Subject: One six-rotor model aircraft

Hello,

I fly model aircraft at weekends and want a hexacopter of my own: frame, landing gear, motors, speed controllers and power wiring, ready for me to add the rest. It is a single aircraft, one this year and no series to follow.

I already own the other parts. The propellers are 120 mm across and each gives 3 N at about 20,000 rpm. The battery is a three-cell 11.1 V pack, 105 x 34 x 23 mm and 170 g. The flight board has M3 holes on a 30.5 mm square, accepts six servo plugs and takes its 5 V from them.

It should carry 100 g, usually a small camera, underneath and in the middle of the lift. Battery and payload together need 45 mm of height above the ground. The camera looks forward, so please leave at least 35 mm between the front propeller discs. Elsewhere 8 mm between neighbours will do.

What you supply should weigh no more than 650 g. With everything aboard, full thrust should be at least 1.8 times the weight. With propellers off and loose leads folded in, it has to go into a case measuring 310 x 330 x 130 mm inside.

I fly in dry weather and land on grass or tarmac, not always gently. A sideways knock on a motor should cost me a cheap part that I can change in the field with hand tools, not a bent aircraft. I do my own repairs at the kitchen table, so lead-free solder only.

I would like to stay under 400 euros for parts and work, without the items I own. Remember that anything paid for once is paid for by this one aircraft.

Regards,
Martin

# The design

**What has to be lifted**

The pieces add up to about 582 g: motors 240, controllers 30, arms 80, hub plate 39, landing gear 51, wedges and root fittings 34, screws 41, strip with battery leads and plugs 31, thin leads 30, straps 4, the flight board's fittings 2. The pack adds 170 g and the payload 100 g. I allow 40 g for board, receiver and propellers. That makes 892 g, or 8.75 N, so each rotor hovers at about 1.5 N.

At full thrust the rotors lift with about 20 N per kilogram, which covers weight and acceleration together. Pack and payload then pull 0.27 x 20 = 5.4 N on the hub. I design for 6 N there and for 3 N at each motor.

**A wide gap in front, inside the case**

A regular hexagon with 35 mm between 120 mm discs needs 155 mm between axes. Across the corners that is 310 mm plus a 28 mm motor, 338 mm, which is too wide for the case. Only the front pair needs the wide gap, so I use three arm lengths: 94, 143 and 191 mm, at 129, 64 and 18 degrees from the tail direction.

The front axes stand 164 mm apart at the motors' feet. The closest neighbours, front and middle, stand 129 mm apart. The six motors average out at x = 64 mm, well behind the arms' roots. The battery and payload belong there. Neighbouring rotors turn in opposite senses so that their torques cancel.

**Motor torque**

For 3 N from a 120 mm disc, the ideal power is 3 N x 10.5 m/s = 32 W. Assuming that a small propeller is half as good as ideal, it needs 63 W. At 20,000 rpm that is 0.03 N m.

A bought 28 mm outrunner of 2,000 rpm/V gives 4.8 mN m per ampere. Less 0.6 A of idle current, this makes 0.03 N m at 6.9 A and 0.045 N m at 10 A. It drives the propeller directly, since a reducer would add mass for nothing. Of its two ball bearings the lower one takes the thrust. Each 15 A controller has half as much again as the peak current.

**Tube arms, sloping outward**

Arms cut in one piece with a flat hub would be cheap. A glass-epoxy arm 10 mm wide and 2 mm thick, reaching 89.5 mm past the hub as the middle motor needs, would bend about 5 mm under 3 N. A crash would also scrap the whole hub. Carbon tube would be lighter but works against the price.

I take 10 x 10 x 1 mm aluminium tube for all six. It bends about 0.02 mm over the same reach. The middle arm is worst stressed: 3 N x 89.5 mm = 269 N mm, about 5 MPa at its drilled section.

The arms fall 6.5 degrees toward their tips. This leans the motors outward and moves the closest pair of propeller hubs about 2.7 mm further apart at cap height. It costs 0.6% of the thrust and a wedge under every arm; level arms would be simpler.

Six identical short wedges are phenolic laminate: one under each short and middle arm, and two turned about below the plate, where they seat the short arms' steel screws squarely and take the ends of the nylon ones. In the two long wedges steel screws pull on the threads, so they are aluminium.

**A root that holds and a screw that gives**

Each arm has one steel M3 screw at its root. An aluminium sleeve inside the tube stops that screw from denting the top wall. Further out the arm is held by nylon M3 screws, one on short and middle arms and two on long ones.

In flight the worst nylon screw, on the middle arm, sees 3 x 124.5 / 35 = 10.7 N. Tightened to 0.06 N m it clamps with about 100 N. Nylon creeps, so part of that fades, and what is left has to be measured before release. Vibration could still turn it out, so a drop of nail varnish at the edge of its head locks each nylon screw. The outermost one on each long arm ends in a plain nut, which gets a drop too, where the thread leaves it. Nylon bears the varnish and a screwdriver breaks it; a new screw gets a new drop.

In a sideways knock the nylon should shear first. Taking 50 MPa over 5 mm², one screw gives way at 250 N, which is 250 x 35 / 124.5 = 70 N at the middle motor. The long arm needs about 165 N, and its tube then sees 165 x 71.5 / 98 = 120 MPa, below the roughly 170 MPa at which it bends. The arm swings about its root and the repair is a plastic screw, or two on a long arm.

**Hub plate and the load beneath it**

The hub is 1.6 mm glass-epoxy, 171 mm long and 113 mm wide, and runs aft under the long arms. Keyed slots set the wedges' directions. The flight board's 30.5 mm square sits at x = 86 mm, between the long arms. Four nylon spacers 10 mm high and eight nylon M3 x 6 screws come in a bag, to hold the board clear of the strap beneath it.

Carrying the pack on top would take the room that the board and wiring need. It hangs below instead, on two straps at x = 42 and 86 mm, evenly about the centre of lift. The straps pull it up against the landing gear's two cross beams, 56 mm above the ground and clear of every screw end. They are hook-and-loop tape 10 mm wide, 230 mm long in front and 250 mm behind. Round a load 45 mm high and as wide as the pack they need 170 and 194 mm, and the rest overlaps.

**Legs for grass and tarmac**

Two flat 2 mm glass-epoxy arches stand 96 mm apart, each screwed to an aluminium angle under the plate. Two 5 mm tubes run through rubber grommets in their feet, 138 mm apart. The grommets touch hard ground first. On grass the tubes slide, and their raised front tips ride over tufts. Each foot closes to a 3.2 mm mouth, so the tube cannot drop out.

**Sixty amperes on one strip**

Six motors at 10 A draw 60 A. A 78 x 18 mm board with heavy copper on both faces shares it out, with a routed slot between plus and minus. The model gives no thickness for the copper, so the strip's heating at 60 A has still to be worked out. The battery leads are 12 AWG, tied to the plate and rear angle so that a tug does not reach the solder.

The solder is tin-silver-copper. Polyester foil insulates the strip from the arms' roots. It would not stand the soldering heat, so it is stuck on afterwards.

Only one controller feeds 5 V to the flight board. The red cores of the other five are drawn out of their plugs and capped, so that the regulators do not feed each other.

**Making just one**

With one aircraft to carry every set-up charge, nothing needs a mould or a die of its own. Plate and arches are routed from sheet. Arms, angles and root bar are sawn from stock and drilled. Wedges are sawn and milled, sleeves turned, and the skids bent with one bend each. Motors and controllers are bought finished.

**Assembly and repair**

The wedges are keyed in first, and four root screws stand up as studs. Then come the landing gear and the skids, threaded in from the front. Each motor is screwed to its arm on the bench, through access holes in the tube's underside, and the arm is lowered over its sleeve. The wiring follows, then the two straps are threaded through the plate. A motor can later be unscrewed from below and lifted off with its arm in place, once its leads are parted.

**Check against the brief**

- Disc gaps: met. About 12 mm at the closest pair, where you ask for 8, and 48 mm in front, where you ask for 35, at cap height.
- Payload of 100 g amid the lift: met by the strap positions, whose middle is at x = 64 mm like that of the rotors. Without the battery the centre of mass is estimated 6 mm off.
- Height for pack and payload: met, 56 mm against 45.
- Case: met. 274 x 292 mm over the motors, 103 mm high at the strip, inside 310 x 330 x 130 mm.
- Room for the pack, the board's holes, and six servo plugs with 5 V on one of them: met. The pack's 105 mm span both beams, 96 mm apart, and the holes form a 30.5 mm square.
- Mass: open. 582 g on paper without the missing fittings, to be weighed with them. That is 21% over my 480 g budget. This miss stays open: I must find where to save 102 g, and the fittings' mass on top.
- 3 N at 20,000 rpm: to be tested with your propellers.
- Thrust to weight: 17.9 / 8.75 = 2.05 if the motors give 3 N, and 17.9 / 9.4 = 1.90 if the fittings bring the supply to 650 g; to be tested.
- Landing on grass and tarmac: to be tested.
- Dry weather: met, since no rain reaches the unsealed strip and plugs.
- Sideways knock: to be tested.
- Lead-free solder: met for the strip and the harness; the bought motors and controllers must be ordered so.
- 400 euros: not costed. Parts and work must be priced before anything is ordered. One tube section for all arms, one short wedge in six places, bought motors and no tooling serve it.

Ready for your own parts: missed in part. Strip and controllers still hang on their leads, two controllers where the flight board goes, and must be screwed and tied down before flight. Three capped spare leads from the strip's minus side hang loose too and must be tied clear of the rotors. The strip's standoffs and screws are not included. The battery leads end bare and need a plug to suit the pack. The propellers need bolt-on adapters for the four M2 holes in each motor's cap. To choose plug and adapters I need your word on the pack's plug and the propellers' bore. All these fittings must join the supply, within the 68 g left for them below 650 g, and strip and controllers must be fixed clear of the flight board before handover; their places and the new run of their leads have to be worked out. There is no fuse or switch, so unplugging the battery is the only hard stop. A fuse that blew would drop the aircraft, so I add none. Before release the wiring must be measured for shorts, and the battery plug tied where a hand can part it clear of the rotors; its place has to be worked out. The nylon screws are locked by varnish alone and need a check before each flight. Before release they must be proven in a tethered run at full thrust. The model has none of these changes yet: it still lacks the flight board's bag of spacers and screws, the missing fittings, the fixing of strip, controllers and spare leads and the tie for the battery plug.

design.py (build123d, millimetres) builds the pieces and their assembly, and ends with product, the parts list, where each made piece names the folder of its shop programs. Its other words: bodies: what moves as one, the first standing still; joins: how the copies of a body hold; joints: a tree, each at 0 in the pose drawn; cables: drawn only; order: each copy with the way it comes from, and how far; show: about six seconds of the product at work; set: formed after fitting; along: threaded on before the wire is fixed; in_place: wound, tied or threaded where it sits; carries: the load of its use; yearly: how many are made in a year; spec: the ratings, loads, sizes and flows of such a product; drives: what moves each axis; tools: tool points with their payload. Part 1 of 2:

FILE: design.py
"""Hexacopter frame six outrunners on sloping tube arms, with controllers, distribution strip and skids.

+x points aft, -y to the craft's left. Motors are numbered from front left round the tail to front right.
"""
from math import cos, radians, sin, tan
from typing import NamedTuple

from build123d import *


ON_BASE = (Align.CENTER, Align.CENTER, Align.MIN)
FLIP, UPRIGHT = Rot(0, 180, 0), Plane.YZ.location

# Screws
M3, M3_CLEAR, M3_CORE, M3_PITCH, NUT_H, LOCK_NUT_H = 3, 3.2, 2.5, 0.5, 2.4, 4
FLAT_WASHER_D, THRUST_WASHER_D, FLAT_WASHER_T = 6, 6, 0.5  # ISO 7092, the small series, which clears the root bar; DIN 433
M2, M2_PITCH = 2, 0.4
LEAD_IN = 0.3

# Centre plate; each corner of its right half is (x, y, radius)
PLATE_Z, PLATE_T, PLATE_CLEAR = 66, 1.6, 3.4
PLATE_TOP = PLATE_Z + PLATE_T
PLATE_FRONT = [(-43, 39, 1), (-37, 45, 2), (-37, 54, 4), (-28, 57, 4), (-12, 48, 20), (6, 47, 20)]
PLATE_REAR = [(20, 57, 4), (31, 54, 4), (37, 27, 8), (58, 30, 10), (113, 51, 4), (122, 51, 4), (128, 28, 5)]
FRONT_HOLES = [(-25, 20, 16), (2, 30, 10), (-38.5, 40, 2)]  # (x, y, d), on both sides
REAR_HOLES = [(59, 12, 12), (101, 27, 12)]
DECK_X, DECK_PITCH, DECK_HOLE = 86, 30.5, 24  # the usual 30.5 square of flight boards, round a cable hole
STANDOFF_X = 30  # the middle between two holes for the strip's standoffs
# Two straps draw a pack of 105 x 34 x 23 and the payload up against both struts, clear of all screws and amid the rotors
STRAP_SLOTS, STRAP_L, STRAP_W = [(42, 8), (DECK_X, 22)], 14, 3
TAPE_W, TAPE_T, LOAD_H = 10, 1.2, 45  # the straps' tape, and the height of pack and payload under the struts' beams

# Arms: each slopes down from its root; distances run along the tube from there
TUBE, TUBE_WALL, ARM_SLOPE = 10, 1, 6.5
ROOT_SCREW, OUTER_SCREW, TAIL_SCREW, MOTOR_FROM_TIP = 5, 40, 106, 13.5
ACCESS_D = 6.2
EDGE_BREAK = 0.25  # round the long arm's sawn ends and large holes; the shorter arms are tumbled
RELIEF_D = 7  # clears the motor's E-clip
CRUSH_D, CRUSH_BORE, CRUSH_H, CRUSH_SEAT = 6, 3.4, 9.9, 1  # it ends 0.1 under the tube's top wall
RIVET_NUT_D, RIVET_NUT_H, RIVET_NUT_HEAD, RIVET_NUT_BULGE = 5, 6, 6, 6.6  # M3, small countersunk head, as set

# Wedges between plate and arms; distances run along the plate from under the arm's root
WEDGE_W, WEDGE_T, WEDGE_PAST = 8, 1.4, 4.5  # its thickness at the arm's last screw, and how far it runs on
KEY_L, KEY_W, KEY_H, KEY_PLAY, KEY_BEFORE = 10, 4, 1.4, 0.2, 25  # the key lies so far before the last screw
ARCHES = [(14, 30, 7), (45, 72, 3.5)]  # from, to and height, in the long wedge; leads pass through the first
LIGHT_D, LIGHT_BEFORE, ARCH_HOLES = 5, (8, 14.5), (19, 25.5, 49, 55.5, 62, 68.5)  # lightening holes, before the last screw and over the arches
ANCHOR_XS = (10, 34)  # steel screws that hold the long wedge to the plate
SPOT_D, SPOT_DEPTH = 6.2, 0.4  # seats in root bar and brackets, square to the leaning arm screws
ROOT_BAR_L, ROOT_BAR_W = 44, 8  # as thick as the brackets


class Arm(NamedTuple):
    x: float
    y: float
    angle: float
    length: float
    screws: tuple  # steel at the root, the others nylon


SHORT = Arm(-6, 19, 129, 94, (ROOT_SCREW, OUTER_SCREW))
MIDDLE = Arm(6, 13.5, 64, 143, (ROOT_SCREW, OUTER_SCREW))
LONG = Arm(16.5, 12.5, 18, 191, (ROOT_SCREW, OUTER_SCREW, TAIL_SCREW))
LEFT, RIGHT = -1, 1
SIDES = (LEFT, RIGHT)
RING = [(SHORT, LEFT), (MIDDLE, LEFT), (LONG, LEFT), (LONG, RIGHT), (MIDDLE, RIGHT), (SHORT, RIGHT)]

# Landing gear
STRUT_T, STRUT_X = 2, (12, 108)
SKID_D, SKID_WALL, SKID_Y, SKID_Z = 5, 0.5, 69, 5
SKID_BEND_X, SKID_R, SKID_ANGLE, SKID_TIP = -25, 40, 30, 14
SKID_STRAIGHT = 160
FOOT_W, FOOT_Z, FOOT_R, LEG_Z, BEAM_Z = 11, 0.8, 2, 20, 56
FOOT_MOUTH = 3.2  # narrower than the skid
LEG_OUTER, SHOULDER_R = (65, PLATE_Z), 10
LEG_INNER, CROTCH_R = (50, BEAM_Z), 14
LEG_HOLES = [(69, 30, 5.5), (66.5, 41.5, 7), (61.5, 53, 8.5)]
BEAM_HOLES, BEAM_HOLE_D = (-44, -33, -22, -11, 11, 22, 33, 44), 5
GROMMET_D, GROMMET_GROOVE, GROMMET_LIP = 10, 7.5, 1
GROMMET_BORE = 4.5  # the skid squeezes its wall by a sixth
BRACKET_L, BRACKET_W, BRACKET_H, BRACKET_T = 116, 15, 10, 2
STRUT_SCREW_YS, STRUT_SCREW_Z = (-54, 0, 54), 60.5
GEAR_SCREW_X, GEAR_SCREW_Y = 9.5, 30  # steel screws through the plate, from the bracket's heel

# Motor, a bought outrunner, from the base's underside; its side slots face along x and y
MOTOR_D, MOTOR_H, RING_Z, CAP_Z = 27.8, 21.5, 6, 16
SLOT_L, SLOT_H, SLOT_FLOOR, BASE_SLOT_Z, CAP_SLOT_Z = 12, 2.5, 10, 3, 18.2
GROOVE_W, GROOVE_DEPTH, GROOVE_PITCH = 0.5, 0.2, 0.9
BASE_H, BASE_CHAMFER = 5.6, 1.2
BASE_FLOOR, BASE_RIM_BORE = 4, 25.4
MOUNT_LONG, MOUNT_SHORT, MOUNT_ANGLE = 19, 16, 45  # the usual 16 x 19 face of 28 mm motors
WINDOW_R, WINDOW_W, WINDOW_ARC = 9.7, 5, 18
POST_D, POST_SHOULDER_D, POST_BORE = 10, 11.5, 7
BEARING_D, BEARING_W, LOWER_BEARING_Z = 7.938, 3.57, 0.3  # R2-5
INNER_RING_D, OUTER_RING_BORE, BALL_CIRCLE, BALL_D, BALLS = 4.6, 6.5, 5.6, 1.6, 6
STACK_Z, STACK_H = 7.5, 7
TEETH, STATOR_D, YOKE_D, SHOE_BORE, TOOTH_W, SHOE_GAP = 12, 22, 12.4, 20.4, 1.6, 1.4
COIL_FROM, COIL_STEP, COIL_STEPS, LEAD_PITCH, TAIL_R, TAIL_D = 6.4, 0.85, 4, 1.9, 9.4, 0.8
POLES, AIR_GAP, MAGNET_W, RING_BORE = 14, 0.3, 4, 25.8
SPIGOT_BORE, SPIGOT_Z, NOTCH_W = 23.8, 13.5, 4.2
CEILING_Z, BOSS_D, BOSS_Z = 19, 8, 16.6
CAP_CHAMFER, HUB_D, HUB_H, VENT_D, VENT_CIRCLE, ADAPTER_CIRCLE = 0.5, 9, 1.5, 6.8, 16.5, 12
SHAFT_D, SHAFT_Z = 3.175, -2.2  # 1/8 inch
CLIP_T, CLIP_D, CLIP_GROOVE_D, CLIP_GROOVE_W = 0.6, 6, 2.3, 0.7  # DIN 6799
CLIP_Z = LOWER_BEARING_Z - FLAT_WASHER_T - CLIP_T
CLIP_GROOVE_Z = CLIP_Z - (CLIP_GROOVE_W - CLIP_T) / 2
VENT_ANGLES = (72, 47, 35, 50, 0, 5)
LEAD_SLEEVE_FROM, LEAD_SLEEVE_TO = 10.5, 19  # radii
LEAD_SLOTS = (180, 180, 270, 180, 180, 180)  # the slot that each motor's leads leave by

# Speed controller, a bought unit: the phases leave at +x, supply and signal at -x
ESC_L, ESC_W, ESC_T, ESC_CORNER = 26, 19, 1.2, 1
PAD_L, PHASE_PADS = 3, (6, 0, -6)
SUPPLY_PADS, SIGNAL_PADS = (-7.9, -5.4), (1.3, 0, -1.3)  # plus and minus on top; ground, 5 V and throttle underneath
FET_X, FET_L, FET_H = 6.5, 4.5, 1.1
CHIP_X, CHIP_L, CHIP_H = -4.5, 5, 1
SMALL_PARTS = [(x, y) for x in (-0.2, 2.3) for y in (-7, -4.2, -1.4, 1.4, 4.2, 7)] + [(x, y) for x in (-7, -4.5) for y in (-7, -4.8, 4.8, 7)]
CAN_D, CAN_L, CAN_X, CAN_Y, CAN_LEAD = 5, 11, -16, 6.8, 0.5
CAN_PADS = [(-12.2, 7.5), (-10.8, 8.3)]
# The sleeve covers board, solder joints and capacitor; each section inside it is (x, width, bottom, top)
SLEEVE = [(-20.5, ESC_W, -1.4, 3.6), (-18, ESC_W, -1.4, 5.1), (-14, ESC_W, -1.6, 5.1), (-10, ESC_W, -1.6, 3.2), (13, ESC_W, -1.6, 3.2), (16, 16, -0.2, 3.2)]
SLEEVE_R, SLEEVE_T = 1.4, 0.3
# Where each hangs on its leads, not yet tied down: x, y, z, heading, roll
ESC_POSES = [(8, -58, 76, -68, -35), (52, -44, 76, -17, 167), (94, -13, 74, -6, 1), (87, 12, 75, 9, 1), (49, 55, 69, 70, 0), (1, 53, 81, 80, -1)]
PLUG_L, PLUG_PITCH = 14, 2.54
CORE_CAP_L, PINCH_L, END_CAP_L, CAP_WALL = 12, 3, 5, 0.4

# Distribution strip: plus on the left track, minus on the right
STRIP_L, STRIP_W, STRIP_T, STRIP_HOLE_PITCH = 78, 18, 1.6, 63
STRIP_GAP, STRIP_SLOT = 1, 56  # the groove between the tracks is routed through
STRIP_AT, STRIP_TILT, TRACK_Y = (21, 0, 92.5), 13.5, 4.5
FEED_X, SPARE_X, BATTERY_X, EMPTY_X = (-24, -1.5, 15, 19.5, 2.5, -19.5), (-15, -10.5, -6), 25, 7  # the feeds in the controllers' order
WIRE_HOLE = 1.6
COPPER_FREE_D = 8.5  # round the mounting holes, so that no head, nut or washer lies on a track
FOIL_T, FOIL_PLAY = 0.5, 0.2
SOLDER_D, SOLDER_H = 5.8, 1.6
BATTERY_D, BATTERY_CORE, BATTERY_HOLE = 4, 2.8, 3  # 12 AWG silicone wire, UL style 3135
BATTERY_BEND = 3 * BATTERY_D  # the leads' radius under the strip
TIE_X, TIE_W, TIE_T, TIE_Y, TIE_HOLE = 121, 2.5, 1, 4.6, 3
RED_LEAD = [(95, -2.5, 85)], [(148, -6, 55), (166, -20, 35), (184, -38, 14), (216, -66, 4), (248, -86, 4)]
BLACK_LEAD = [(93, 3, 88.5)], [(152, 3, 62), (170, 0, 48), (193, -2, 23), (195, 6, 6)]

# Leads run through stations (x, y, z), those that lie side by side with their pitch; none bends tighter than three diameters
PHASE_D, SUPPLY_D, SIGNAL_D, SPARE_D = 1.8, 1.8, 1.2, 1.8  # 20 AWG silicone wire; the signal cores are 26 AWG
JOINT_D, JOINT_L, JOINT_STATION = 2.8, 12, 2
# Where the red core is drawn out of the plug, so that the regulators don't feed each other: its cap's place and heading
DRAWN_OUT = {
    1: ((45, -122, 60), (5, -14, -4)),
    3: ((142, -17, 61), (9, 0, -12)),
    4: ((169, 0, 101), (14, -2, 6)),
    5: ((21, 1, 31), (-6, -1, -14)),
    6: ((-84, 71, 81), (-13, 3, -2)),
}
PHASE_WAYS = [
    [(9, -90, 84, 4), (-9, -92, 85, 7), (-26, -85, 82, 4)],
    [(81, -57, 81, 3), (92, -77, 80, 3.5), (92, -97, 80, 1.8), (78, -104, 75, 1.8)],
    [(120, -22, 79, 3.5), (130, -46, 88, 3.5), (144, -61, 84, 2.5), (152, -72, 79, 1.8)],
    [(113, 17, 78, 4), (128, 25, 82, 5), (140, 47, 86, 4), (155, 74, 79, 2)],
    [(79, 85, 70, 3), (68, 101, 74, 3.5), (41, 103, 75, 1.8), (36, 114, 72, 1.8)],
    [(0, 91, 80, 6), (-23, 89, 80, 5), (-35, 71, 82, 2), (-42, 53, 86, 1.8), (-54, 51, 82, 1.8)],
]
SUPPLY_WAYS = [
    ([(-5, -32, 82), (0, -20, 80), (0, -9, 80)], [(-2, -29, 79), (-1, -19, 75), (-3, -2, 73), (-2, 4, 80)]),
    ([(29, -25, 73), (35, -9, 73), (31, -2, 74), (22, -1, 79)], [(28, -28, 72), (33, -12, 69), (26, 2, 73), (22, 4, 84)]),
    ([(60, -14, 78), (46, -8, 80), (38, -5, 87)], [(60, -11, 77), (47, -2, 76), (38, 3, 86)]),
    ([(57, 1, 78), (46, -2, 83), (42, -4, 90)], [(57, 5, 78), (46, 5, 82), (42, 5, 90)]),
    ([(40, 23, 70), (37, 9, 71), (28, -1, 78), (25, -4, 86)], [(38, 24, 71), (33, 12, 72), (27, 6, 79), (25, 5, 86)]),
    ([(3, 23, 80), (-1, 13, 76), (2, 1, 78), (3, -3, 82)], [(0, 24, 82), (0, 16, 79), (2, 8, 81)]),
]
SIGNAL_WAYS = [
    [(-7, -35, 74, 1.2), (-13, -40, 74, 1.2), (-11, -59, 86, 1.2), (-3, -68, 89, 1.2), (11, -72, 86, 1.2), (27, -85, 78, 1.2), (39, -107, 66, 1.2), (44, -112, 57, 2.5)],
    [(25, -38, 85, 1.2), (30, -41, 92, 1.2), (43, -45, 96, 1.2), (75, -42, 87, 1.2), (85, -50, 70, 1.2), (87, -56, 38, 1.2), (76, -58, 17, 2.5)],
    [(66, -12, 80, 1.2), (72, -17, 87, 1.2), (98, -20, 88, 1.2), (118, -18, 87, 1.2), (133, -17, 74, 1.2), (136, -17, 58, 2.5)],
    [(59, 8, 82, 1.2), (68, 7, 89, 1.2), (100, 12, 89, 1.2), (139, 17, 95, 1.2), (158, 6, 94, 1.2), (165, -8, 93, 2.5)],
    [(40, 29, 64, 1.2), (38, 25, 54, 1.2), (32, 6, 46, 1.2), (15, -3, 34, 2.5)],
    [(3, 23, 72, 1.2), (3, 39, 69, 1.2), (-7, 60, 73, 1.2), (-22, 68, 78, 1.2), (-47, 40, 92, 1.2), (-65, 40, 90, 1.2), (-71, 58, 86, 1.2), (-77, 76, 83, 2.5)],
]
SPARE_WAYS = [
    [(11, 9, 82), (16, 21, 86), (26, 33, 91), (45, 32, 93), (62, 35, 98), (75, 44, 108)],
    [(17, 3, 81), (38, 0, 84), (58, 10, 87), (78, 16, 95), (117, 13, 97), (135, -9, 90), (155, -30, 72), (179, -61, 48)],
    [(15, 0, 83), (13, -14, 84), (18, -28, 85), (43, -35, 83), (69, -46, 81), (88, -61, 72), (109, -90, 52)],
]


def along(place, way=(0, 0, 1)):
    return (place * Pos(way)).position - place.position


def root_height(arm):
    """From the plate to the underside of an arm's root."""
    return WEDGE_T + arm.screws[-1] * sin(radians(ARM_SLOPE))


def wedge_place(arm, side):
    """On the plate, under an arm's root, x toward its tip."""
    return Pos(arm.x, side * arm.y, PLATE_TOP) * Rot(0, 0, side * arm.angle)


def wedge_top(arm):
    return Pos(0, 0, root_height(arm)) * Rot(0, ARM_SLOPE, 0)


def arm_place(arm, side):
    """The middle of the underside of an arm's root, x along the tube."""
    return wedge_place(arm, side) * wedge_top(arm)


def screw_place(arm, side, screw, z):
    """Where an arm screw's axis passes the height z."""
    under_arm = arm_place(arm, side) * Pos(screw, 0, 0)
    return under_arm * Pos(0, 0, (z - under_arm.position.Z) / cos(radians(ARM_SLOPE)))


def motor_place(arm, side):
    return arm_place(arm, side) * Pos(arm.length - MOTOR_FROM_TIP, 0, TUBE) * Rot(0, 0, -MOUNT_ANGLE)


def rounded_outline(half):
    """A face mirrored about the x axis, from the corners (x, y, radius) of one half."""
    corners = [(x, -y, r) for x, y, r in half] + half[::-1]
    with BuildSketch() as outline:
        Polygon(*[(x, y) for x, y, _ in corners], align=None)
        for x, y, r in corners:
            fillet(outline.vertices().sort_by_distance((x, y, 0))[0], r)
    return outline.sketch


def turned(profile):
    """The half section (r, z) of a turned piece."""
    with BuildSketch(Plane.XZ) as section:
        with BuildLine():
            Polyline(*profile, close=True)
        make_face()
    return section.sketch


# ---------------------------------------------------------------- airframe

def under_wedge_place(side):
    """Under each short arm a second wedge lies turned about, so that its face is parallel to the arm."""
    middle = screw_place(SHORT, side, sum(SHORT.screws) / 2, PLATE_Z + PLATE_T / 2).position
    x = (wedge_place(SHORT, side).inverse() * Pos(middle)).position.X
    return wedge_place(SHORT, side) * Pos(2 * x, 0, -PLATE_T) * FLIP


def spot_face(arm, side, screw):
    """The seat of a screw's head in the root bar or a bracket, z pointing down."""
    return screw_place(arm, side, screw, PLATE_Z - BRACKET_T + SPOT_DEPTH) * FLIP


def gear_screws(strut_x):
    return [(strut_x + STRUT_T + GEAR_SCREW_X, side * GEAR_SCREW_Y) for side in SIDES]


def anchor_screws(x):
    places = [(wedge_place(LONG, side) * Pos(x, 0)).position for side in SIDES]
    return [(p.X, p.Y) for p in places]


def tie_holes():
    return [(TIE_X, side * TIE_Y) for side in SIDES]


def plate_screws():
    """(x, y) of every screw that passes the plate, half way through it; a long arm's root screw ends in its wedge."""
    places = [screw_place(arm, side, s, PLATE_Z + PLATE_T / 2).position for arm, side in RING for s in arm.screws if (arm, s) != (LONG, ROOT_SCREW)]
    return [(p.X, p.Y) for p in places] + [at for x in STRUT_X for at in gear_screws(x)] + [at for x in ANCHOR_XS for at in anchor_screws(x)]


def key_x(arm):
    return arm.screws[-1] - KEY_BEFORE


def key_slots():
    upper = [Pos(0, 0, -PLATE_TOP) * wedge_place(arm, side) * Pos(key_x(arm), 0) for arm, side in RING]
    return upper + [Pos(0, 0, -PLATE_Z) * under_wedge_place(side) * Pos(key_x(SHORT), 0) * FLIP for side in SIDES]


def make_centre_plate():
    with BuildPart() as plate:
        extrude(rounded_outline(PLATE_FRONT + PLATE_REAR), PLATE_T, dir=(0, 0, 1))
        for x, y, d in FRONT_HOLES + REAR_HOLES:
            with Locations(*[(x, side * y) for side in SIDES]):
                Hole(d / 2)
        with Locations(*plate_screws()):
            Hole(PLATE_CLEAR / 2)
        with Locations(*tie_holes()):
            Hole(TIE_HOLE / 2)
        with Locations((DECK_X, 0)):
            Hole(DECK_HOLE / 2)
            with GridLocations(DECK_PITCH, DECK_PITCH, 2, 2):
                Hole(M3_CLEAR / 2)
        with Locations((STANDOFF_X, 0)), GridLocations(STRIP_HOLE_PITCH, 0, 2, 1):
            Hole(M3_CLEAR / 2)
        with BuildSketch():
            with Locations(*[(x, side * y) for x, y in STRAP_SLOTS for side in SIDES]):
                SlotOverall(STRAP_L, STRAP_W)
            with Locations(*key_slots()):
                SlotOverall(KEY_L + KEY_PLAY, KEY_W + KEY_PLAY)
        extrude(amount=PLATE_T, mode=Mode.SUBTRACT)
    return plate.part


def motor_screws(arm):
    return [arm.length - MOTOR_FROM_TIP + way * MOUNT_LONG / 2 for way in (-1, 1)]


def large_holes(arm):
    """(distance, height, d): the crush sleeve and the motor screws go in through the bottom wall, the motor's E-clip through the top one."""
    return [(s, 0, ACCESS_D) for s in (ROOT_SCREW, *motor_screws(arm))] + [(arm.length - MOTOR_FROM_TIP, TUBE, RELIEF_D)]


def arm_tube(arm):
    with BuildPart() as tube:
        with BuildSketch(Plane.YZ):
            with Locations((0, TUBE / 2)):
                Rectangle(TUBE, TUBE)
                Rectangle(TUBE - 2 * TUBE_WALL, TUBE - 2 * TUBE_WALL, mode=Mode.SUBTRACT)
        extrude(amount=arm.length)
        if arm is LONG:
            chamfer(tube.faces().filter_by(Axis.X).edges(), EDGE_BREAK)
        for s in (*arm.screws, *motor_screws(arm)):
            with Locations((s, 0, TUBE)):
                Hole(M3_CLEAR / 2)
        for s, z, d in large_holes(arm):
            with Locations(Pos(s, 0, z) * (Rot() if z else FLIP)):
                if arm is LONG:
                    CounterSinkHole(d / 2, d / 2 + EDGE_BREAK, TUBE / 2, 90)
                else:
                    Hole(d / 2, TUBE / 2)
        if arm is MIDDLE:
            with Locations(Pos(OUTER_SCREW, 0, 0) * FLIP):
                CounterSinkHole(RIVET_NUT_D / 2, RIVET_NUT_HEAD / 2, TUBE / 2, 90)
    return tube.part


def make_short_arm():
    return arm_tube(SHORT)


def make_middle_arm():
    return arm_tube(MIDDLE)


def make_long_arm():
    return arm_tube(LONG)


def make_crush_sleeve():
    """Stands in the wedge and locates the arm's root; it stops the top wall from denting under the steel screw."""
    with BuildPart() as sleeve:
        Cylinder(CRUSH_D / 2, CRUSH_H, align=ON_BASE)
        chamfer(sleeve.edges().filter_by(GeomType.CIRCLE), LEAD_IN)
        Hole(CRUSH_BORE / 2)
    return sleeve.part


def wedge_length(arm):
    return round(arm.screws[-1] * cos(radians(ARM_SLOPE))) + WEDGE_PAST


def lightening_holes(arm):
    return sorted([arm.screws[-1] - before for before in LIGHT_BEFORE] + [*(ARCH_HOLES if arm is LONG else ())])


def wedge(arm):
    """Gives an arm its slope. The key lies in a slot of the plate; only the last screw's hole isn't tapped."""
    top = wedge_top(arm)
    with BuildPart() as block:
        Box(wedge_length(arm), WEDGE_W, root_height(arm), align=(Align.MIN, Align.CENTER, Align.MIN))
        split(bisect_by=Plane(top), keep=Keep.BOTTOM)
        with BuildSketch():
            with Locations((key_x(arm), 0)):
                SlotOverall(KEY_L, KEY_W)
        extrude(amount=-KEY_H)
        chamfer(block.faces().sort_by(Axis.Z)[0].edges(), LEAD_IN)
        with Locations(top * Pos(ROOT_SCREW, 0)):
            CounterBoreHole(M3 / 2, ACCESS_D / 2, CRUSH_SEAT)
        with Locations(top * Pos(arm.screws[-1], 0)):
            Hole(PLATE_CLEAR / 2)
        with Locations(*[top * Pos(s, 0) for s in lightening_holes(arm)]):
            Hole(LIGHT_D / 2)
        if arm is LONG:
            with Locations(top * Pos(OUTER_SCREW, 0), *[Pos(x, 0) for x in ANCHOR_XS]):
                Hole(M3 / 2)
            for start, end, height in ARCHES:
                with Locations((start, 0)):
                    Box(end - start, WEDGE_W, height, align=(Align.MIN, Align.CENTER, Align.MIN), mode=Mode.SUBTRACT)
    return block.part


def make_short_wedge():
    """For the short and the middle arms; its root screw runs on to a nut, so it is only squeezed."""
    return wedge(SHORT)


def make_long_wedge():
    return wedge(LONG)


def seats(arm, screw, x):
    """The two spot faces for this screw of a pair of arms, in a piece whose origin lies at x under the plate."""
    return [Pos(-x, 0, -PLATE_Z) * spot_face(arm, side, screw) for side in SIDES]


def root_bar_x():
    return spot_face(MIDDLE, RIGHT, ROOT_SCREW).position.X


def make_root_bar():
    """Lies under the plate and seats the root screws of both middle arms."""
    with BuildPart() as bar:
        Box(ROOT_BAR_W, ROOT_BAR_L, BRACKET_T, align=(Align.CENTER, Align.CENTER, Align.MAX))
        with Locations(*seats(MIDDLE, ROOT_SCREW, root_bar_x())):
            Cylinder(SPOT_D / 2, BRACKET_T, align=ON_BASE, mode=Mode.SUBTRACT)
            Hole(PLATE_CLEAR / 2, 2 * BRACKET_T)
    return bar.part


# ---------------------------------------------------------------- landing gear

def strut_holes():
    legs = [(side * y, z, d) for side in SIDES for y, z, d in LEG_HOLES]
    return legs + [(y, STRUT_SCREW_Z, BEAM_HOLE_D) for y in BEAM_HOLES] + [(y, STRUT_SCREW_Z, M3_CLEAR) for y in STRUT_SCREW_YS]


def make_strut():
    """A flat arch; x runs across the craft and y upward."""
    outer, inner = SKID_Y + FOOT_W / 2, SKID_Y - FOOT_W / 2
    with BuildPart() as strut:
        with BuildSketch() as arch:
            with BuildLine():
                Polyline((outer, LEG_Z), (outer, FOOT_Z), (inner, FOOT_Z), (inner, LEG_Z))
                TangentArc((inner, LEG_Z), LEG_INNER, tangent=(0, 1))
                Polyline(LEG_INNER, (0, BEAM_Z), (0, PLATE_Z), LEG_OUTER)
                TangentArc((outer, LEG_Z), LEG_OUTER, tangent=(0, 1))
            make_face()
            fillet(arch.vertices().sort_by_distance(LEG_OUTER)[0], SHOULDER_R)
            fillet(arch.vertices().sort_by_distance(LEG_INNER)[0], CROTCH_R)
            fillet(arch.vertices().group_by(Axis.Y)[0], FOOT_R)
            # The foot is a horseshoe round the grommet, whose horns close under the skid
            with Locations((SKID_Y, SKID_Z)):
                Circle(GROMMET_GROOVE / 2, mode=Mode.SUBTRACT)
                Rectangle(FOOT_MOUTH, SKID_Z, align=(Align.CENTER, Align.MAX), mode=Mode.SUBTRACT)
            mirror(about=Plane.YZ)
        extrude(amount=STRUT_T, dir=(0, 0, 1))
        for y, z, d in strut_holes():
            with Locations((y, z)):
                Hole(d / 2)
    return strut.part


def bracket_holes(arm, strut_x):
    """(x, y, d) in the top leg, from its heel: its own screws, and the long wedges' first screws or the cable tie."""
    holes = [(*at, PLATE_CLEAR) for at in gear_screws(strut_x)]
    holes += [(*at, PLATE_CLEAR) for at in anchor_screws(ANCHOR_XS[0])] if arm is MIDDLE else [(*at, TIE_HOLE) for at in tie_holes()]
    return [(x - strut_x - STRUT_T, y, d) for x, y, d in holes]


def upright_holes():
    """(y, d) in a bracket's upright leg."""
    return [(y, PLATE_CLEAR) for y in STRUT_SCREW_YS] + [(y, BEAM_HOLE_D) for y in BEAM_HOLES]


def strut_bracket(arm, strut_x):
    """Stock angle across the craft: one leg under the plate, the other behind the strut."""
    with BuildPart() as bracket:
        with BuildSketch(Plane.XZ):
            Rectangle(BRACKET_W, BRACKET_T, align=(Align.MIN, Align.MAX))
            Rectangle(BRACKET_T, BRACKET_H, align=(Align.MIN, Align.MAX))
        extrude(amount=BRACKET_L / 2, both=True)
        for x, y, d in bracket_holes(arm, strut_x):
            with Locations((x, y)):
                Hole(d / 2)
        for y, d in upright_holes():
            with Locations(Pos(0, y, STRUT_SCREW_Z - PLATE_Z) * UPRIGHT):
                Hole(d / 2)
        with Locations(*seats(arm, arm.screws[-1], strut_x + STRUT_T)):
            Cylinder(SPOT_D / 2, BRACKET_T, align=ON_BASE, mode=Mode.SUBTRACT)
            Hole(PLATE_CLEAR / 2, 2 * BRACKET_T)
    return bracket.part


def make_front_bracket():
    return strut_bracket(MIDDLE, STRUT_X[0])


def make_rear_bracket():
    return strut_bracket(LONG, STRUT_X[1])


def make_skid():
    """The origin is where the bend begins."""
    with BuildPart() as skid:
        with BuildLine(Plane.XZ) as path:
            Line((SKID_STRAIGHT, 0), (0, 0))
            bend = JernArc((0, 0), (-1, 0), SKID_R, -SKID_ANGLE)
            PolarLine(bend @ 1, SKID_TIP, 180 - SKID_ANGLE)
        with BuildSketch(Plane.YZ.offset(SKID_STRAIGHT)):
            Circle(SKID_D / 2)
            Circle(SKID_D / 2 - SKID_WALL, mode=Mode.SUBTRACT)
        sweep(path=path.wire())
    return skid.part


def make_grommet():
    with BuildPart() as grommet:
        with Locations((0, 0, -GROMMET_LIP)):
            Cylinder(GROMMET_D / 2, STRUT_T + 2 * GROMMET_LIP, align=ON_BASE)
        fillet(grommet.edges().filter_by(GeomType.CIRCLE), 0.8 * GROMMET_LIP)
        Cylinder(GROMMET_D, STRUT_T, align=ON_BASE, mode=Mode.SUBTRACT)
        Cylinder(GROMMET_GROOVE / 2, STRUT_T, align=ON_BASE)
        Hole(GROMMET_BORE / 2)
    return grommet.part


def load_strap(x, y):
    """Hook-and-loop tape over the plate and down through two of its slots, hanging closed and empty."""
    height = PLATE_TOP - BEAM_Z + LOAD_H
    with BuildPart() as strap:
        with BuildSketch(Plane.YZ.offset(x)):
            with Locations((0, PLATE_TOP - height / 2)):
                RectangleRounded(2 * y + TAPE_T, height + 2 * TAPE_T, 1.5 * TAPE_T)
                RectangleRounded(2 * y - TAPE_T, height, 0.5 * TAPE_T, mode=Mode.SUBTRACT)
        extrude(amount=TAPE_W / 2, both=True)
    return strap.part


# ---------------------------------------------------------------- motor

def groove_heights(slot_z):
    """The lower edges of the three fine grooves that run round between the side slots."""
    return [slot_z + k * GROOVE_PITCH - GROOVE_W / 2 for k in (-1, 0, 1)]


def grooved_side(slot_z):
    r, floor = MOTOR_D / 2, MOTOR_D / 2 - GROOVE_DEPTH
    return [p for z in groove_heights(slot_z) for p in ((r, z), (floor, z), (floor, z + GROOVE_W), (r, z + GROOVE_W))]


def side_slots(slot_z):
    with BuildPart() as slots:
        for turn in PolarLocations(SLOT_FLOOR, 4).locations:
            with BuildSketch(Plane(turn * Pos(0, 0, slot_z) * UPRIGHT)):
                SlotOverall(SLOT_L, SLOT_H)
            extrude(amount=MOTOR_D / 2 - SLOT_FLOOR)
    return slots.part


def mount_holes():
    return [p.position for d, a in ((MOUNT_LONG, 0), (MOUNT_SHORT, 90)) for p in PolarLocations(d / 2, 2, MOUNT_ANGLE + a).locations]


def adapter_holes():
    return [p.position for p in PolarLocations(ADAPTER_CIRCLE / 2, 4, 45).locations]


def make_motor_base():
    r, seat, post = MOTOR_D / 2, BEARING_D / 2, POST_D / 2
    lower, upper = LOWER_BEARING_Z + BEARING_W, CAP_Z - BEARING_W
    with BuildPart() as base:
        revolve(turned([
            (seat + LEAD_IN, 0), (r - BASE_CHAMFER, 0), (r, BASE_CHAMFER), *grooved_side(BASE_SLOT_Z), (r, BASE_H),
            (BASE_RIM_BORE / 2, BASE_H), (BASE_RIM_BORE / 2, BASE_FLOOR), (POST_SHOULDER_D / 2, BASE_FLOOR),
            (POST_SHOULDER_D / 2, STACK_Z), (post, STACK_Z), (post, CAP_Z - LEAD_IN), (post - LEAD_IN, CAP_Z),
            (seat + LEAD_IN, CAP_Z), (seat, CAP_Z - LEAD_IN), (seat, upper), (POST_BORE / 2, upper),
            (POST_BORE / 2, lower), (seat, lower), (seat, LEAD_IN)]), Axis.Z)
        with BuildSketch():
            for k in range(4):
                SlotArc(Edge.make_circle(WINDOW_R, start_angle=90 * k - WINDOW_ARC / 2, end_angle=90 * k + WINDOW_ARC / 2), WINDOW_W)
        extrude(amount=BASE_FLOOR, mode=Mode.SUBTRACT)
        add(side_slots(BASE_SLOT_Z), mode=Mode.SUBTRACT)
        with Locations(*mount_holes()):
            Hole(M3 / 2)
    return base.part


def make_stator_pack():
    # Its bonded laminations are one solid
    with BuildPart() as pack:
        with BuildSketch(Plane.XY.offset(STACK_Z)):
            Circle(STATOR_D / 2)
            Circle(SHOE_BORE / 2, mode=Mode.SUBTRACT)
            with PolarLocations(SHOE_BORE / 2, TEETH, 180 / TEETH):
                Rectangle(STATOR_D - SHOE_BORE + 1, SHOE_GAP, mode=Mode.SUBTRACT)
            with PolarLocations(0, TEETH):
                Rectangle(SHOE_BORE / 2 + 0.2, TOOTH_W, align=(Align.MIN, Align.CENTER))
            Circle(YOKE_D / 2)
            Circle(POST_D / 2, mode=Mode.SUBTRACT)
        extrude(amount=STACK_H)
    return pack.part


def make_winding():
    """Twelve coils that fill their slots, the crossover wires under them, and three tails in the lead window."""
    # Turns and slot liners are one solid
    middle = STACK_Z + STACK_H / 2
    with BuildPart() as coil:
        for k in range(COIL_STEPS):
            r = COIL_FROM + k * COIL_STEP
            width = 2 * r * tan(radians(180 / TEETH)) - 0.1
            with BuildSketch(Plane.YZ.offset(r)):
                with Locations((0, middle)):
                    RectangleRounded(width, STACK_H + width - TOOTH_W, 0.4 * width)
                    Rectangle(TOOTH_W, STACK_H, mode=Mode.SUBTRACT)
            extrude(amount=COIL_STEP)
    with BuildPart() as winding:
        with PolarLocations(0, TEETH):
            add(coil.part)
        revolve(turned([(COIL_FROM + 0.2, STACK_Z - 2), (COIL_FROM + 1.5, STACK_Z - 2), (COIL_FROM + 1.5, STACK_Z - 0.5), (COIL_FROM + 0.2, STACK_Z - 0.5)]), Axis.Z)
        with Locations(*[(TAIL_R, k * LEAD_PITCH, BASE_SLOT_Z - 0.5) for k in (-1, 0, 1)]):
            Cylinder(TAIL_D / 2, STACK_Z - BASE_SLOT_Z + 0.3, align=ON_BASE)
    return winding.part


def make_lead_sleeve():
    """Heat-shrink round the three leads, where they pass the base's slot."""
    with BuildPart() as sleeve:
        with BuildSketch(Plane.YZ.offset(LEAD_SLEEVE_FROM)):
            with Locations((0, BASE_SLOT_Z)):
                SlotCenterToCenter(2 * LEAD_PITCH, SLOT_H)
                SlotCenterToCenter(2 * LEAD_PITCH, PHASE_D, mode=Mode.SUBTRACT)
        extrude(amount=LEAD_SLEEVE_TO - LEAD_SLEEVE_FROM)
    return sleeve.part


def make_rotor_cap():
    r, spigot, bore, top = MOTOR_D / 2, RING_BORE / 2, SHAFT_D / 2, MOTOR_H + HUB_H
    with BuildPart() as cap:
        revolve(turned([
            (bore + LEAD_IN, CAP_Z), (INNER_RING_D / 2, CAP_Z), (INNER_RING_D / 2, BOSS_Z), (BOSS_D / 2, BOSS_Z),
            (BOSS_D / 2, CEILING_Z), (SPIGOT_BORE / 2, CEILING_Z), (SPIGOT_BORE / 2, SPIGOT_Z), (spigot - LEAD_IN, SPIGOT_Z),
            (spigot, SPIGOT_Z + LEAD_IN), (spigot, CAP_Z), (r, CAP_Z), *grooved_side(CAP_SLOT_Z), (r, MOTOR_H - CAP_CHAMFER),
            (r - CAP_CHAMFER, MOTOR_H), (HUB_D / 2, MOTOR_H), (HUB_D / 2, top - CAP_CHAMFER), (HUB_D / 2 - CAP_CHAMFER, top),
            (bore + LEAD_IN, top), (bore, top - LEAD_IN), (bore, CAP_Z + LEAD_IN)]), Axis.Z)
        # The teeth between these notches space the magnets
        with BuildSketch(Plane.XY.offset(SPIGOT_Z)):
            with PolarLocations(spigot, POLES):
                Rectangle(RING_BORE - STATOR_D, NOTCH_W)
        extrude(amount=STACK_Z + STACK_H - SPIGOT_Z, mode=Mode.SUBTRACT)
        with PolarLocations(VENT_CIRCLE / 2, 4):
            Hole(VENT_D / 2)
        # For a bolt-on propeller adapter, which the hub centres
        with Locations(*adapter_holes()):
            Hole(M2 / 2)
        add(side_slots(CAP_SLOT_Z), mode=Mode.SUBTRACT)
    return cap.part


def make_rotor_ring():
    with BuildPart() as ring:
        with BuildSketch(Plane.XY.offset(RING_Z)):
            Circle(MOTOR_D / 2)
            Circle(RING_BORE / 2, mode=Mode.SUBTRACT)
        extrude(amount=CAP_Z - RING_Z)
        chamfer(ring.edges().filter_by(GeomType.CIRCLE).group_by(SortBy.RADIUS)[0].sort_by(Axis.Z)[-1], LEAD_IN)
    return ring.part


def make_magnet():
    with BuildPart() as magnet:
        with BuildSketch(Plane.XY.offset(STACK_Z)):
            Circle(RING_BORE / 2 - 0.02)
            Circle(STATOR_D / 2 + AIR_GAP, mode=Mode.SUBTRACT)
            Rectangle(MOTOR_D, MAGNET_W, align=(Align.MIN, Align.CENTER), mode=Mode.INTERSECT)
        extrude(amount=STACK_H)
    return magnet.part


def make_motor_shaft():
    r, groove, top = SHAFT_D / 2, CLIP_GROOVE_D / 2, MOTOR_H + HUB_H
    low = CLIP_GROOVE_Z
    with BuildPart() as shaft:
        revolve(turned([
            (0, SHAFT_Z), (r - LEAD_IN, SHAFT_Z), (r, SHAFT_Z + LEAD_IN), (r, low), (groove, low), (groove, low + CLIP_GROOVE_W),
            (r, low + CLIP_GROOVE_W), (r, top - LEAD_IN), (r - LEAD_IN, top), (0, top)]), Axis.Z)
    return shaft.part


# ---------------------------------------------------------------- electrics

def lead_pads():
    """For the phase, supply and signal leads: the end that they leave by, their places across the board, their height and diameter."""
    return ((1, PHASE_PADS, ESC_T + PHASE_D / 2, PHASE_D), (-1, SUPPLY_PADS, ESC_T + SUPPLY_D / 2, SUPPLY_D), (-1, SIGNAL_PADS, -SIGNAL_D / 2, SIGNAL_D))


def make_speed_controller():
    # The board, its soldered parts and the leads' solder joints are one solid
    with BuildPart() as board:
        with BuildSketch():
            RectangleRounded(ESC_L, ESC_W, ESC_CORNER)
        extrude(amount=ESC_T)
        with Locations(*[(FET_X, y, ESC_T / 2) for y in PHASE_PADS]):
            Box(FET_L, FET_L, ESC_T + 2 * FET_H)
        with Locations((CHIP_X, 0, ESC_T / 2)):
            Box(CHIP_L, CHIP_L, ESC_T + 2 * CHIP_H)
        with Locations(*[(x, y, ESC_T) for x, y in SMALL_PARTS]):
            Box(1.6, 0.8, 0.6, align=ON_BASE)  # size 0603
        for end, ys, z, d in lead_pads():
            with Locations(*[(end * (ESC_L - PAD_L) / 2, y, z) for y in ys]):
                Box(PAD_L, d, d)
    return board.part


def make_capacitor():
    """The can lies across the controller's supply end, its leads bent down to the board."""
    over = CAN_D / 2
    with BuildPart() as can:
        with BuildSketch(Plane.XZ.offset(-CAN_Y)):
            with Locations((CAN_X, over)):
                Circle(CAN_D / 2)
        extrude(amount=CAN_L)
        fillet(can.edges().filter_by(GeomType.CIRCLE), 0.5)
        for (x, y), across in zip(CAN_PADS, (1, -1)):
            with BuildLine() as lead:
                FilletPolyline((CAN_X + across, CAN_Y - 1, over), (CAN_X + across, y, over), (x, y, over), (x, y, ESC_T), radius=0.6)
            with BuildSketch(Plane.XY.offset(ESC_T)):
                with Locations((x, y)):
                    Circle(CAN_LEAD / 2)
            sweep(path=lead.wire())
    return can.part


def make_sleeve():
    # Shrunk, it follows the parts and holds the capacitor
    with BuildPart() as sleeve:
        for wall, mode in ((SLEEVE_T, Mode.ADD), (0, Mode.SUBTRACT)):
            for x, width, bottom, top in SLEEVE:
                with BuildSketch(Plane.YZ.offset(x)):
                    with Locations((0, (bottom + top) / 2)):
                        RectangleRounded(width + 2 * wall, top - bottom + 2 * wall, SLEEVE_R + wall)
            loft(ruled=True, mode=mode)
    return sleeve.part


def lead_holes():
    """(x, hole, lead's diameter) along each track of the strip."""
    return [(x, WIRE_HOLE, SUPPLY_D) for x in (*FEED_X, *SPARE_X, EMPTY_X)] + [(BATTERY_X, BATTERY_HOLE, BATTERY_D)]


def make_distribution_strip():
    with BuildPart() as strip:
        with BuildSketch():
            Rectangle(STRIP_L, STRIP_W)
            SlotOverall(STRIP_SLOT, STRIP_GAP, mode=Mode.SUBTRACT)
        extrude(amount=STRIP_T)
        with GridLocations(STRIP_HOLE_PITCH, 0, 2, 1):
            Hole(M3_CLEAR / 2)
        for x, hole, _ in lead_holes():
            with Locations(*[(x, side * TRACK_Y) for side in SIDES]):
                Hole(hole / 2)
    return strip.part


def foil_holes():
    """(x, y, d): none where the plus track has no lead."""
    screws = [(way * STRIP_HOLE_PITCH / 2, 0, PLATE_CLEAR) for way in (-1, 1)]
    used = {LEFT: (*FEED_X, BATTERY_X), RIGHT: (*FEED_X, *SPARE_X, BATTERY_X)}
    return screws + [(x, side * TRACK_Y, lead + FOIL_PLAY) for x, _, lead in lead_holes() for side in SIDES if x in used[side]]


def make_insulating_foil():
    """Stuck under the strip, so that its copper can't meet the arms' roots."""
    with BuildPart() as foil:
        Box(STRIP_L, STRIP_W, FOIL_T, align=ON_BASE)
        for x, y, d in foil_holes():
            with Locations((x, y)):
                Hole(d / 2)
    return foil.part


def solder_run(xs):
    """The beads over neighbouring leads, flowed together."""
    with BuildPart() as bead:
        with BuildSketch(Plane.XZ):
            with BuildLine():
                Polyline((0, SOLDER_H), (0, 0), (SOLDER_D / 2, 0))
                TangentArc((0, SOLDER_H), (SOLDER_D / 2, 0), tangent=(1, 0))
            make_face()
        revolve(axis=Axis.Z)
    with BuildPart() as run:
        with Locations(*[Pos(x, 0) * Rot(0, 0, 90) for x in xs]):
            add(bead.part)
    return run.part


def make_front_solder():
    return solder_run([x for x, _, _ in lead_holes() if x < EMPTY_X])


def make_rear_solder():
    return solder_run([x for x, _, _ in lead_holes() if x > EMPTY_X])


def battery_lead(side, way):
    """Soldered into the strip from below, tied down at the plate's rear edge, then trailing aft."""
    hole = STRIP * Pos(BATTERY_X, side * TRACK_Y, 0)
    down, aft = along(hole, (0, 0, -1)), Vector(1, 0, 0)
    start = hole.position
    tied = [Vector(TIE_X + x, side * BATTERY_D / 2, PLATE_TOP + BATTERY_D / 2) for x in (-TIE_W, 2 * TIE_W)]
    with BuildPart() as lead:
        with BuildLine() as path:
            bend = TangentArc(start, start + (down + along(hole, aft)) * BATTERY_BEND, tangent=down)
            Spline(bend @ 1, *way[0], tied[0], tangents=(bend % 1, aft))
            Line(*tied)
            Spline(tied[1], *way[1], tangents=(aft, Vector(way[1][-1]) - Vector(way[1][-2])))
        with BuildSketch(Plane(start, z_dir=down)):
            Circle(BATTERY_D / 2)
        sweep(path=path.wire())
        with BuildSketch(Plane(start, z_dir=-down)):
            Circle(BATTERY_CORE / 2)
        extrude(amount=STRIP_T)
    return lead.part


def make_cable_tie():
    """Round both battery leads and through plate and rear bracket; its head lies underneath."""
    height = BATTERY_D + PLATE_T + BRACKET_T
    with BuildPart() as tie:
        with BuildSketch(Plane.YZ):
            with Locations((0, height / 2)):
                RectangleRounded(2 * TIE_Y + TIE_T, height + 2 * TIE_T, 1.5 * TIE_T)
                RectangleRounded(2 * TIE_Y - TIE_T, height, 0.5 * TIE_T, mode=Mode.SUBTRACT)
        extrude(amount=TIE_W / 2, both=True)
        Box(TIE_W + 2, 4.5, 3.5, align=(Align.CENTER, Align.CENTER, Align.MAX))
    return tie.part


def make_signal_plug():
    """Socket housing at 2.54 pitch; the wires enter at z = 0."""
    with BuildPart() as plug:
        Box(len(SIGNAL_PADS) * PLUG_PITCH, PLUG_PITCH, PLUG_L, align=ON_BASE)
        with GridLocations(PLUG_PITCH, 0, len(SIGNAL_PADS), 1):
            Box(1.6, 1.6, 3, align=ON_BASE, mode=Mode.SUBTRACT)
            with Locations((0, 0, PLUG_L - 6)):
                Box(0.9, 0.9, 6, align=ON_BASE, mode=Mode.SUBTRACT)
            with Locations((0, PLUG_PITCH / 2, PLUG_L / 2)):
                Box(1.4, 0.6, 3, mode=Mode.SUBTRACT)
    return plug.part


def make_core_cap():
    """Heat-shrink over a drawn-out contact, its end pinched shut."""
    d = SIGNAL_D + 3 * CAP_WALL
    with BuildPart() as cap:
        Cylinder(d / 2, CORE_CAP_L, align=ON_BASE)
        Cylinder(SIGNAL_D / 2, CORE_CAP_L - PINCH_L, align=ON_BASE, mode=Mode.SUBTRACT)
        with Locations((0, 0, CORE_CAP_L + PINCH_L / 4)):
            Box(1.6 * d, 2 * CAP_WALL, PINCH_L)
    return cap.part


def make_end_cap():
    """Heat-shrink over the cut end of a spare lead, which lies at z = 0."""
    with BuildPart() as cap:
        with Locations((0, 0, -END_CAP_L)):
            Cylinder(SPARE_D / 2 + CAP_WALL, END_CAP_L + 2 * CAP_WALL, align=ON_BASE)
            fillet(cap.edges().sort_by(Axis.Z)[-1], 2 * CAP_WALL)
            Cylinder(SPARE_D / 2, END_CAP_L, align=ON_BASE, mode=Mode.SUBTRACT)
    return cap.part


# ---------------------------------------------------------------- standard parts

def pan_screw(length):
    """ISO 7045, M3."""
    with BuildPart() as screw:
        Cylinder(2.8, 2.4, align=ON_BASE)
        fillet(screw.edges().sort_by(Axis.Z)[-1], 1.3)
        with BuildSketch(Plane.XY.offset(2.4)):
            Rectangle(3, 0.7)
            Rectangle(0.7, 3)
        extrude(amount=-1.4, mode=Mode.SUBTRACT)
        Cylinder(M3 / 2, length, align=(Align.CENTER, Align.CENTER, Align.MAX))
        chamfer(screw.edges().sort_by(Axis.Z)[0], 0.35)
    return screw.part


def make_nut():
    """ISO 4032, M3."""
    with BuildPart() as nut:
        with BuildSketch():
            RegularPolygon(5.5 / 2, 6, major_radius=False)
        extrude(amount=NUT_H)
        revolve(turned([(M3 / 2, 0), (2.7, 0), (3.3, 0.35), (3.3, NUT_H - 0.35), (2.7, NUT_H), (M3 / 2, NUT_H)]), Axis.Z, mode=Mode.INTERSECT)
    return nut.part


def make_lock_nut():
    """ISO 10511, M3."""
    with BuildPart() as nut:
        add(make_nut())
        revolve(turned([(M3 / 2, NUT_H), (2.6, NUT_H), (2.6, LOCK_NUT_H - 0.4), (2.2, LOCK_NUT_H), (M3 / 2, LOCK_NUT_H)]), Axis.Z)
    return nut.part


def make_rivet_nut():
    """Set from outside in a middle arm's bottom wall, flush with it; its bulge lies on the wall's inside."""
    r, head, bulge = RIVET_NUT_D / 2, RIVET_NUT_HEAD / 2, RIVET_NUT_BULGE / 2
    with BuildPart() as nut:
        revolve(turned([
            (M3 / 2, 0), (head, 0), (r, head - r), (r, TUBE_WALL), (bulge, TUBE_WALL), (bulge, 2 * TUBE_WALL),
            (r, 2 * TUBE_WALL), (r, RIVET_NUT_H), (M3 / 2, RIVET_NUT_H)]), Axis.Z)
    return nut.part


def plain_ring(outside, bore, height):
    with BuildPart() as ring:
        Cylinder(outside / 2, height, align=ON_BASE)
        Hole(bore / 2)
    return ring.part


def make_outer_ring():
    """With the balls and two shields, which stand back from the faces."""
    r, land, shield, w = BEARING_D / 2, OUTER_RING_BORE / 2, INNER_RING_D / 2 + 0.1, BEARING_W
    lower = [(land, 0.4), (shield, 0.4), (shield, 0.2), (land, 0.2), (land, 0), (r - 0.15, 0), (r, 0.15)]
    with BuildPart() as ring:
        revolve(turned(lower + [(x, w - z) for x, z in lower[::-1]]), Axis.Z)
        with Locations((0, 0, w / 2)):
            with PolarLocations(BALL_CIRCLE / 2, BALLS):
                Sphere(BALL_D / 2)
    return ring.part


def make_inner_ring():
    with BuildPart() as ring:
        add(plain_ring(INNER_RING_D, SHAFT_D, BEARING_W))
        with Locations((0, 0, BEARING_W / 2)):
            Torus(BALL_CIRCLE / 2, BALL_D / 2 + 0.01, mode=Mode.SUBTRACT)
    return ring.part


def make_e_clip():
    with BuildPart() as clip:
        with BuildSketch():
            Circle(CLIP_D / 2)
            Circle(CLIP_GROOVE_D / 2, mode=Mode.SUBTRACT)
            Polygon((0, -0.97), (1, -0.97), (3, -1.5), (3, 1.5), (1, 0.97), (0, 0.97), align=None, mode=Mode.SUBTRACT)
        extrude(amount=CLIP_T)
    return clip.part


# ---------------------------------------------------------------- places

ARMS = [arm_place(arm, side) for arm, side in RING]
MOTORS = [motor_place(arm, side) for arm, side in RING]
WINDINGS = [motor * Rot(0, 0, slot) for motor, slot in zip(MOTORS, LEAD_SLOTS)]
ROTORS = [motor * Rot(0, 0, vent - side * arm.angle + MOUNT_ANGLE) for motor, vent, (arm, side) in zip(MOTORS, VENT_ANGLES, RING)]
BEARING_ZS = (LOWER_BEARING_Z, CAP_Z - BEARING_W)
ESCS = [Pos(x, y, z) * Rot(0, 0, heading) * Rot(roll, 0, 0) for x, y, z, heading, roll in ESC_POSES]
STRIP = Pos(STRIP_AT) * Rot(0, -STRIP_TILT, 0)
FEET = [Pos(x, side * SKID_Y, SKID_Z) * UPRIGHT for x in STRUT_X for side in SIDES]
STRUT_SCREWS = [Pos(x, y, STRUT_SCREW_Z) * UPRIGHT for x in STRUT_X for y in STRUT_SCREW_YS]
GEAR_SCREWS = [Pos(*at, PLATE_TOP) for x in STRUT_X for at in gear_screws(x)]
ANCHOR_SCREWS = [Pos(*at, z) * FLIP for x, z in zip(ANCHOR_XS, (PLATE_Z - BRACKET_T, PLATE_Z)) for at in anchor_screws(x)]
UNDER_WEDGE_SEATS = [under_wedge_place(side) * wedge_top(SHORT) * Pos(OUTER_SCREW, 0) for side in SIDES]


def on_arm(arm, screw, z=TUBE):
    return [arm_place(arm, side) * Pos(screw, 0, z) for side in SIDES]


def on_seat(arm, screw):
    return [spot_face(arm, side, screw) for side in SIDES]


# ---------------------------------------------------------------- harness

def middle_of(points):
    return sum(points, Vector()) / len(points)

def bundle(starts, way, ends=(), leaving=None, arriving=None, joint=None, any_order=False):
    """Leads side by side from their pads, each as a list of (point, heading); at the joint's station they run straight."""
    centres = [middle_of(starts), *[Vector(station[:3]) for station in way], *([middle_of(ends)] if ends else [])]
    steps = [(b - a).normalized() for a, b in zip(centres, centres[1:])]
    inner = [(a + b).normalized() for a, b in zip(steps, steps[1:])]
    first, last = (step * 2 * step.dot(near) - near for step, near in ((steps[0], inner[0]), (steps[-1], inner[-1])))
    headings = [first if leaving is None else leaving, *inner, last if arriving is None else arriving]
    leads, across = [[(start, headings[0])] for start in starts], starts[-1] - starts[0]
    for n, station in enumerate(way, 1):
        heading, pitch = headings[n], station[3] if len(leads) > 1 else 0
        if pitch:
            across = (across - heading * across.dot(heading)).normalized()
        for k, lead in enumerate(leads):
            point = centres[n] + across * pitch * (k - (len(leads) - 1) / 2)
            lead += [(point + heading * t, heading) for t in ((-JOINT_L / 2, JOINT_L / 2) if n == joint else (0,))]
    if any_order and (ends[-1] - ends[0]).dot(across) < 0:
        ends = ends[::-1]
    for lead, end in zip(leads, ends):
        lead.append((end, headings[-1]))
    return leads


def from_controller(m, pads, way, ends=(), **more):
    """Leads that run straight from their solder joints to the sleeve's mouth, and on along their way."""
    end, ys, z, _ = pads
    mouth = SLEEVE[0 if end < 0 else -1][0]
    out = along(ESCS[m - 1], (end, 0, 0))
    joints, mouths = ([(ESCS[m - 1] * Pos(x, y, z)).position for y in ys] for x in (end * ESC_L / 2, mouth))
    return [[(joint, out), *lead] for joint, lead in zip(joints, bundle(mouths, way, ends, leaving=out, **more))]


def strip_hole(x, side):
    return (STRIP * Pos(x, side * TRACK_Y, 0)).position


def phase_leads(m):
    """They end straight, through the motor's sleeve, on the winding's tails."""
    inward = along(WINDINGS[m - 1], (-1, 0, 0))
    mouths = [(WINDINGS[m - 1] * Pos(LEAD_SLEEVE_TO, k * LEAD_PITCH, BASE_SLOT_Z)).position for k in (-1, 0, 1)]
    leads = from_controller(m, lead_pads()[0], PHASE_WAYS[m - 1], mouths, arriving=inward, joint=JOINT_STATION, any_order=True)
    return [[*lead, (lead[-1][0] + inward * (LEAD_SLEEVE_TO - TAIL_R - TAIL_D / 2), inward)] for lead in leads]


def supply_leads(m):
    """Plus and minus each take their own way to their track."""
    end, ys, z, d = lead_pads()[1]
    return [from_controller(m, (end, [y], z, d), way, [strip_hole(FEED_X[m - 1], side)], arriving=along(STRIP))[0] for y, way, side in zip(ys, SUPPLY_WAYS[m - 1], SIDES)]


def signal_leads(m):
    brown, red, orange = from_controller(m, lead_pads()[2], SIGNAL_WAYS[m - 1])
    if m in DRAWN_OUT:
        red[-1] = (Vector(DRAWN_OUT[m][0]), Vector(DRAWN_OUT[m][1]).normalized())
    return brown, red, orange


def plug_place(m):
    (a, heading), _, (b, _) = [lead[-1] for lead in signal_leads(m)]
    return Plane((a + b) / 2, x_dir=b - a, z_dir=heading).location


def pointing(point, heading):
    return Plane(point, z_dir=heading).location


NUMBERS = range(1, len(RING) + 1)
PHASES = [lead for m in NUMBERS for lead in phase_leads(m)]
SPARES = [bundle([strip_hole(x, RIGHT)], way, leaving=along(STRIP, (0, 0, -1)))[0] for x, way in zip(SPARE_X, SPARE_WAYS)]

if __name__ == "__main__":
    short_arm, middle_arm, long_arm = make_short_arm(), make_middle_arm(), make_long_arm()
    short_wedge, long_wedge, crush_sleeve, rivet_nut = make_short_wedge(), make_long_wedge(), make_crush_sleeve(), make_rivet_nut()
    strut, skid, grommet = make_strut(), make_skid(), make_grommet()
    base, pack, winding, lead_sleeve = make_motor_base(), make_stator_pack(), make_winding(), make_lead_sleeve()
    cap, ring, magnet, shaft = make_rotor_cap(), make_rotor_ring(), make_magnet(), make_motor_shaft()
    outer_ring, inner_ring = make_outer_ring(), make_inner_ring()
    thrust_washer, clip = plain_ring(THRUST_WASHER_D, M3_CLEAR, FLAT_WASHER_T), make_e_clip()
    controller, capacitor, sleeve = make_speed_controller(), make_capacitor(), make_sleeve()
    front_solder, rear_solder, joint_sleeve = make_front_solder(), make_rear_solder(), plain_ring(JOINT_D, PHASE_D, JOINT_L)
    plug, core_cap, end_cap = make_signal_plug(), make_core_cap(), make_end_cap()
    screw, nut, lock_nut = {length: pan_screw(length) for length in (5, 10, 20, 22)}, make_nut(), make_lock_nut()
    flat_washer = plain_ring(FLAT_WASHER_D, M3_CLEAR, FLAT_WASHER_T)

    assembly = Compound(children=[
        Pos(0, 0, PLATE_Z) * make_centre_plate(),  # Centre plate-1
        *[arm_place(SHORT, side) * short_arm for side in SIDES],  # Short arm
        *[arm_place(MIDDLE, side) * middle_arm for side in SIDES],  # Middle arm
        *[arm_place(LONG, side) * long_arm for side in SIDES],  # Long arm
        *[wedge_place(arm, side) * short_wedge for arm in (SHORT, MIDDLE) for side in SIDES],  # Short wedge
        *[under_wedge_place(side) * short_wedge for side in SIDES],  # Short wedge
        *[wedge_place(LONG, side) * long_wedge for side in SIDES],  # Long wedge
        Pos(root_bar_x(), 0, PLATE_Z) * make_root_bar(),  # Root bar-1
        *[place * crush_sleeve for arm in (SHORT, MIDDLE, LONG) for place in on_arm(arm, ROOT_SCREW, -CRUSH_SEAT)],  # Crush sleeve
        *[place * rivet_nut for place in on_arm(MIDDLE, OUTER_SCREW, 0)],  # Rivet nut
        *[place * screw[22] for place in UNDER_WEDGE_SEATS + on_seat(MIDDLE, ROOT_SCREW) + on_arm(LONG, ROOT_SCREW)],  # Root screw, thread lock
        *[place * screw[20] for place in on_arm(SHORT, OUTER_SCREW) + on_arm(LONG, OUTER_SCREW)],  # Short nylon screw
        *[place * screw[22] for place in on_seat(MIDDLE, OUTER_SCREW) + on_seat(LONG, TAIL_SCREW)],  # Long nylon screw
        *[place * nut for place in on_arm(SHORT, ROOT_SCREW) + on_arm(MIDDLE, ROOT_SCREW) + on_arm(LONG, TAIL_SCREW)],  # Nut
        *[Pos(x, 0, 0) * UPRIGHT * strut for x in STRUT_X],  # Strut
        Pos(STRUT_X[0] + STRUT_T, 0, PLATE_Z) * make_front_bracket(),  # Front bracket-1
        Pos(STRUT_X[1] + STRUT_T, 0, PLATE_Z) * make_rear_bracket(),  # Rear bracket-1
        *[place * Pos(0, 0, STRUT_T + BRACKET_T) * screw[10] for place in STRUT_SCREWS],  # Strut screw
        *[place * FLIP * flat_washer for place in STRUT_SCREWS],  # Strut washer
        *[place * FLIP * Pos(0, 0, FLAT_WASHER_T) * lock_nut for place in STRUT_SCREWS],  # Strut nut
        *[place * screw[10] for place in GEAR_SCREWS],  # Gear screw
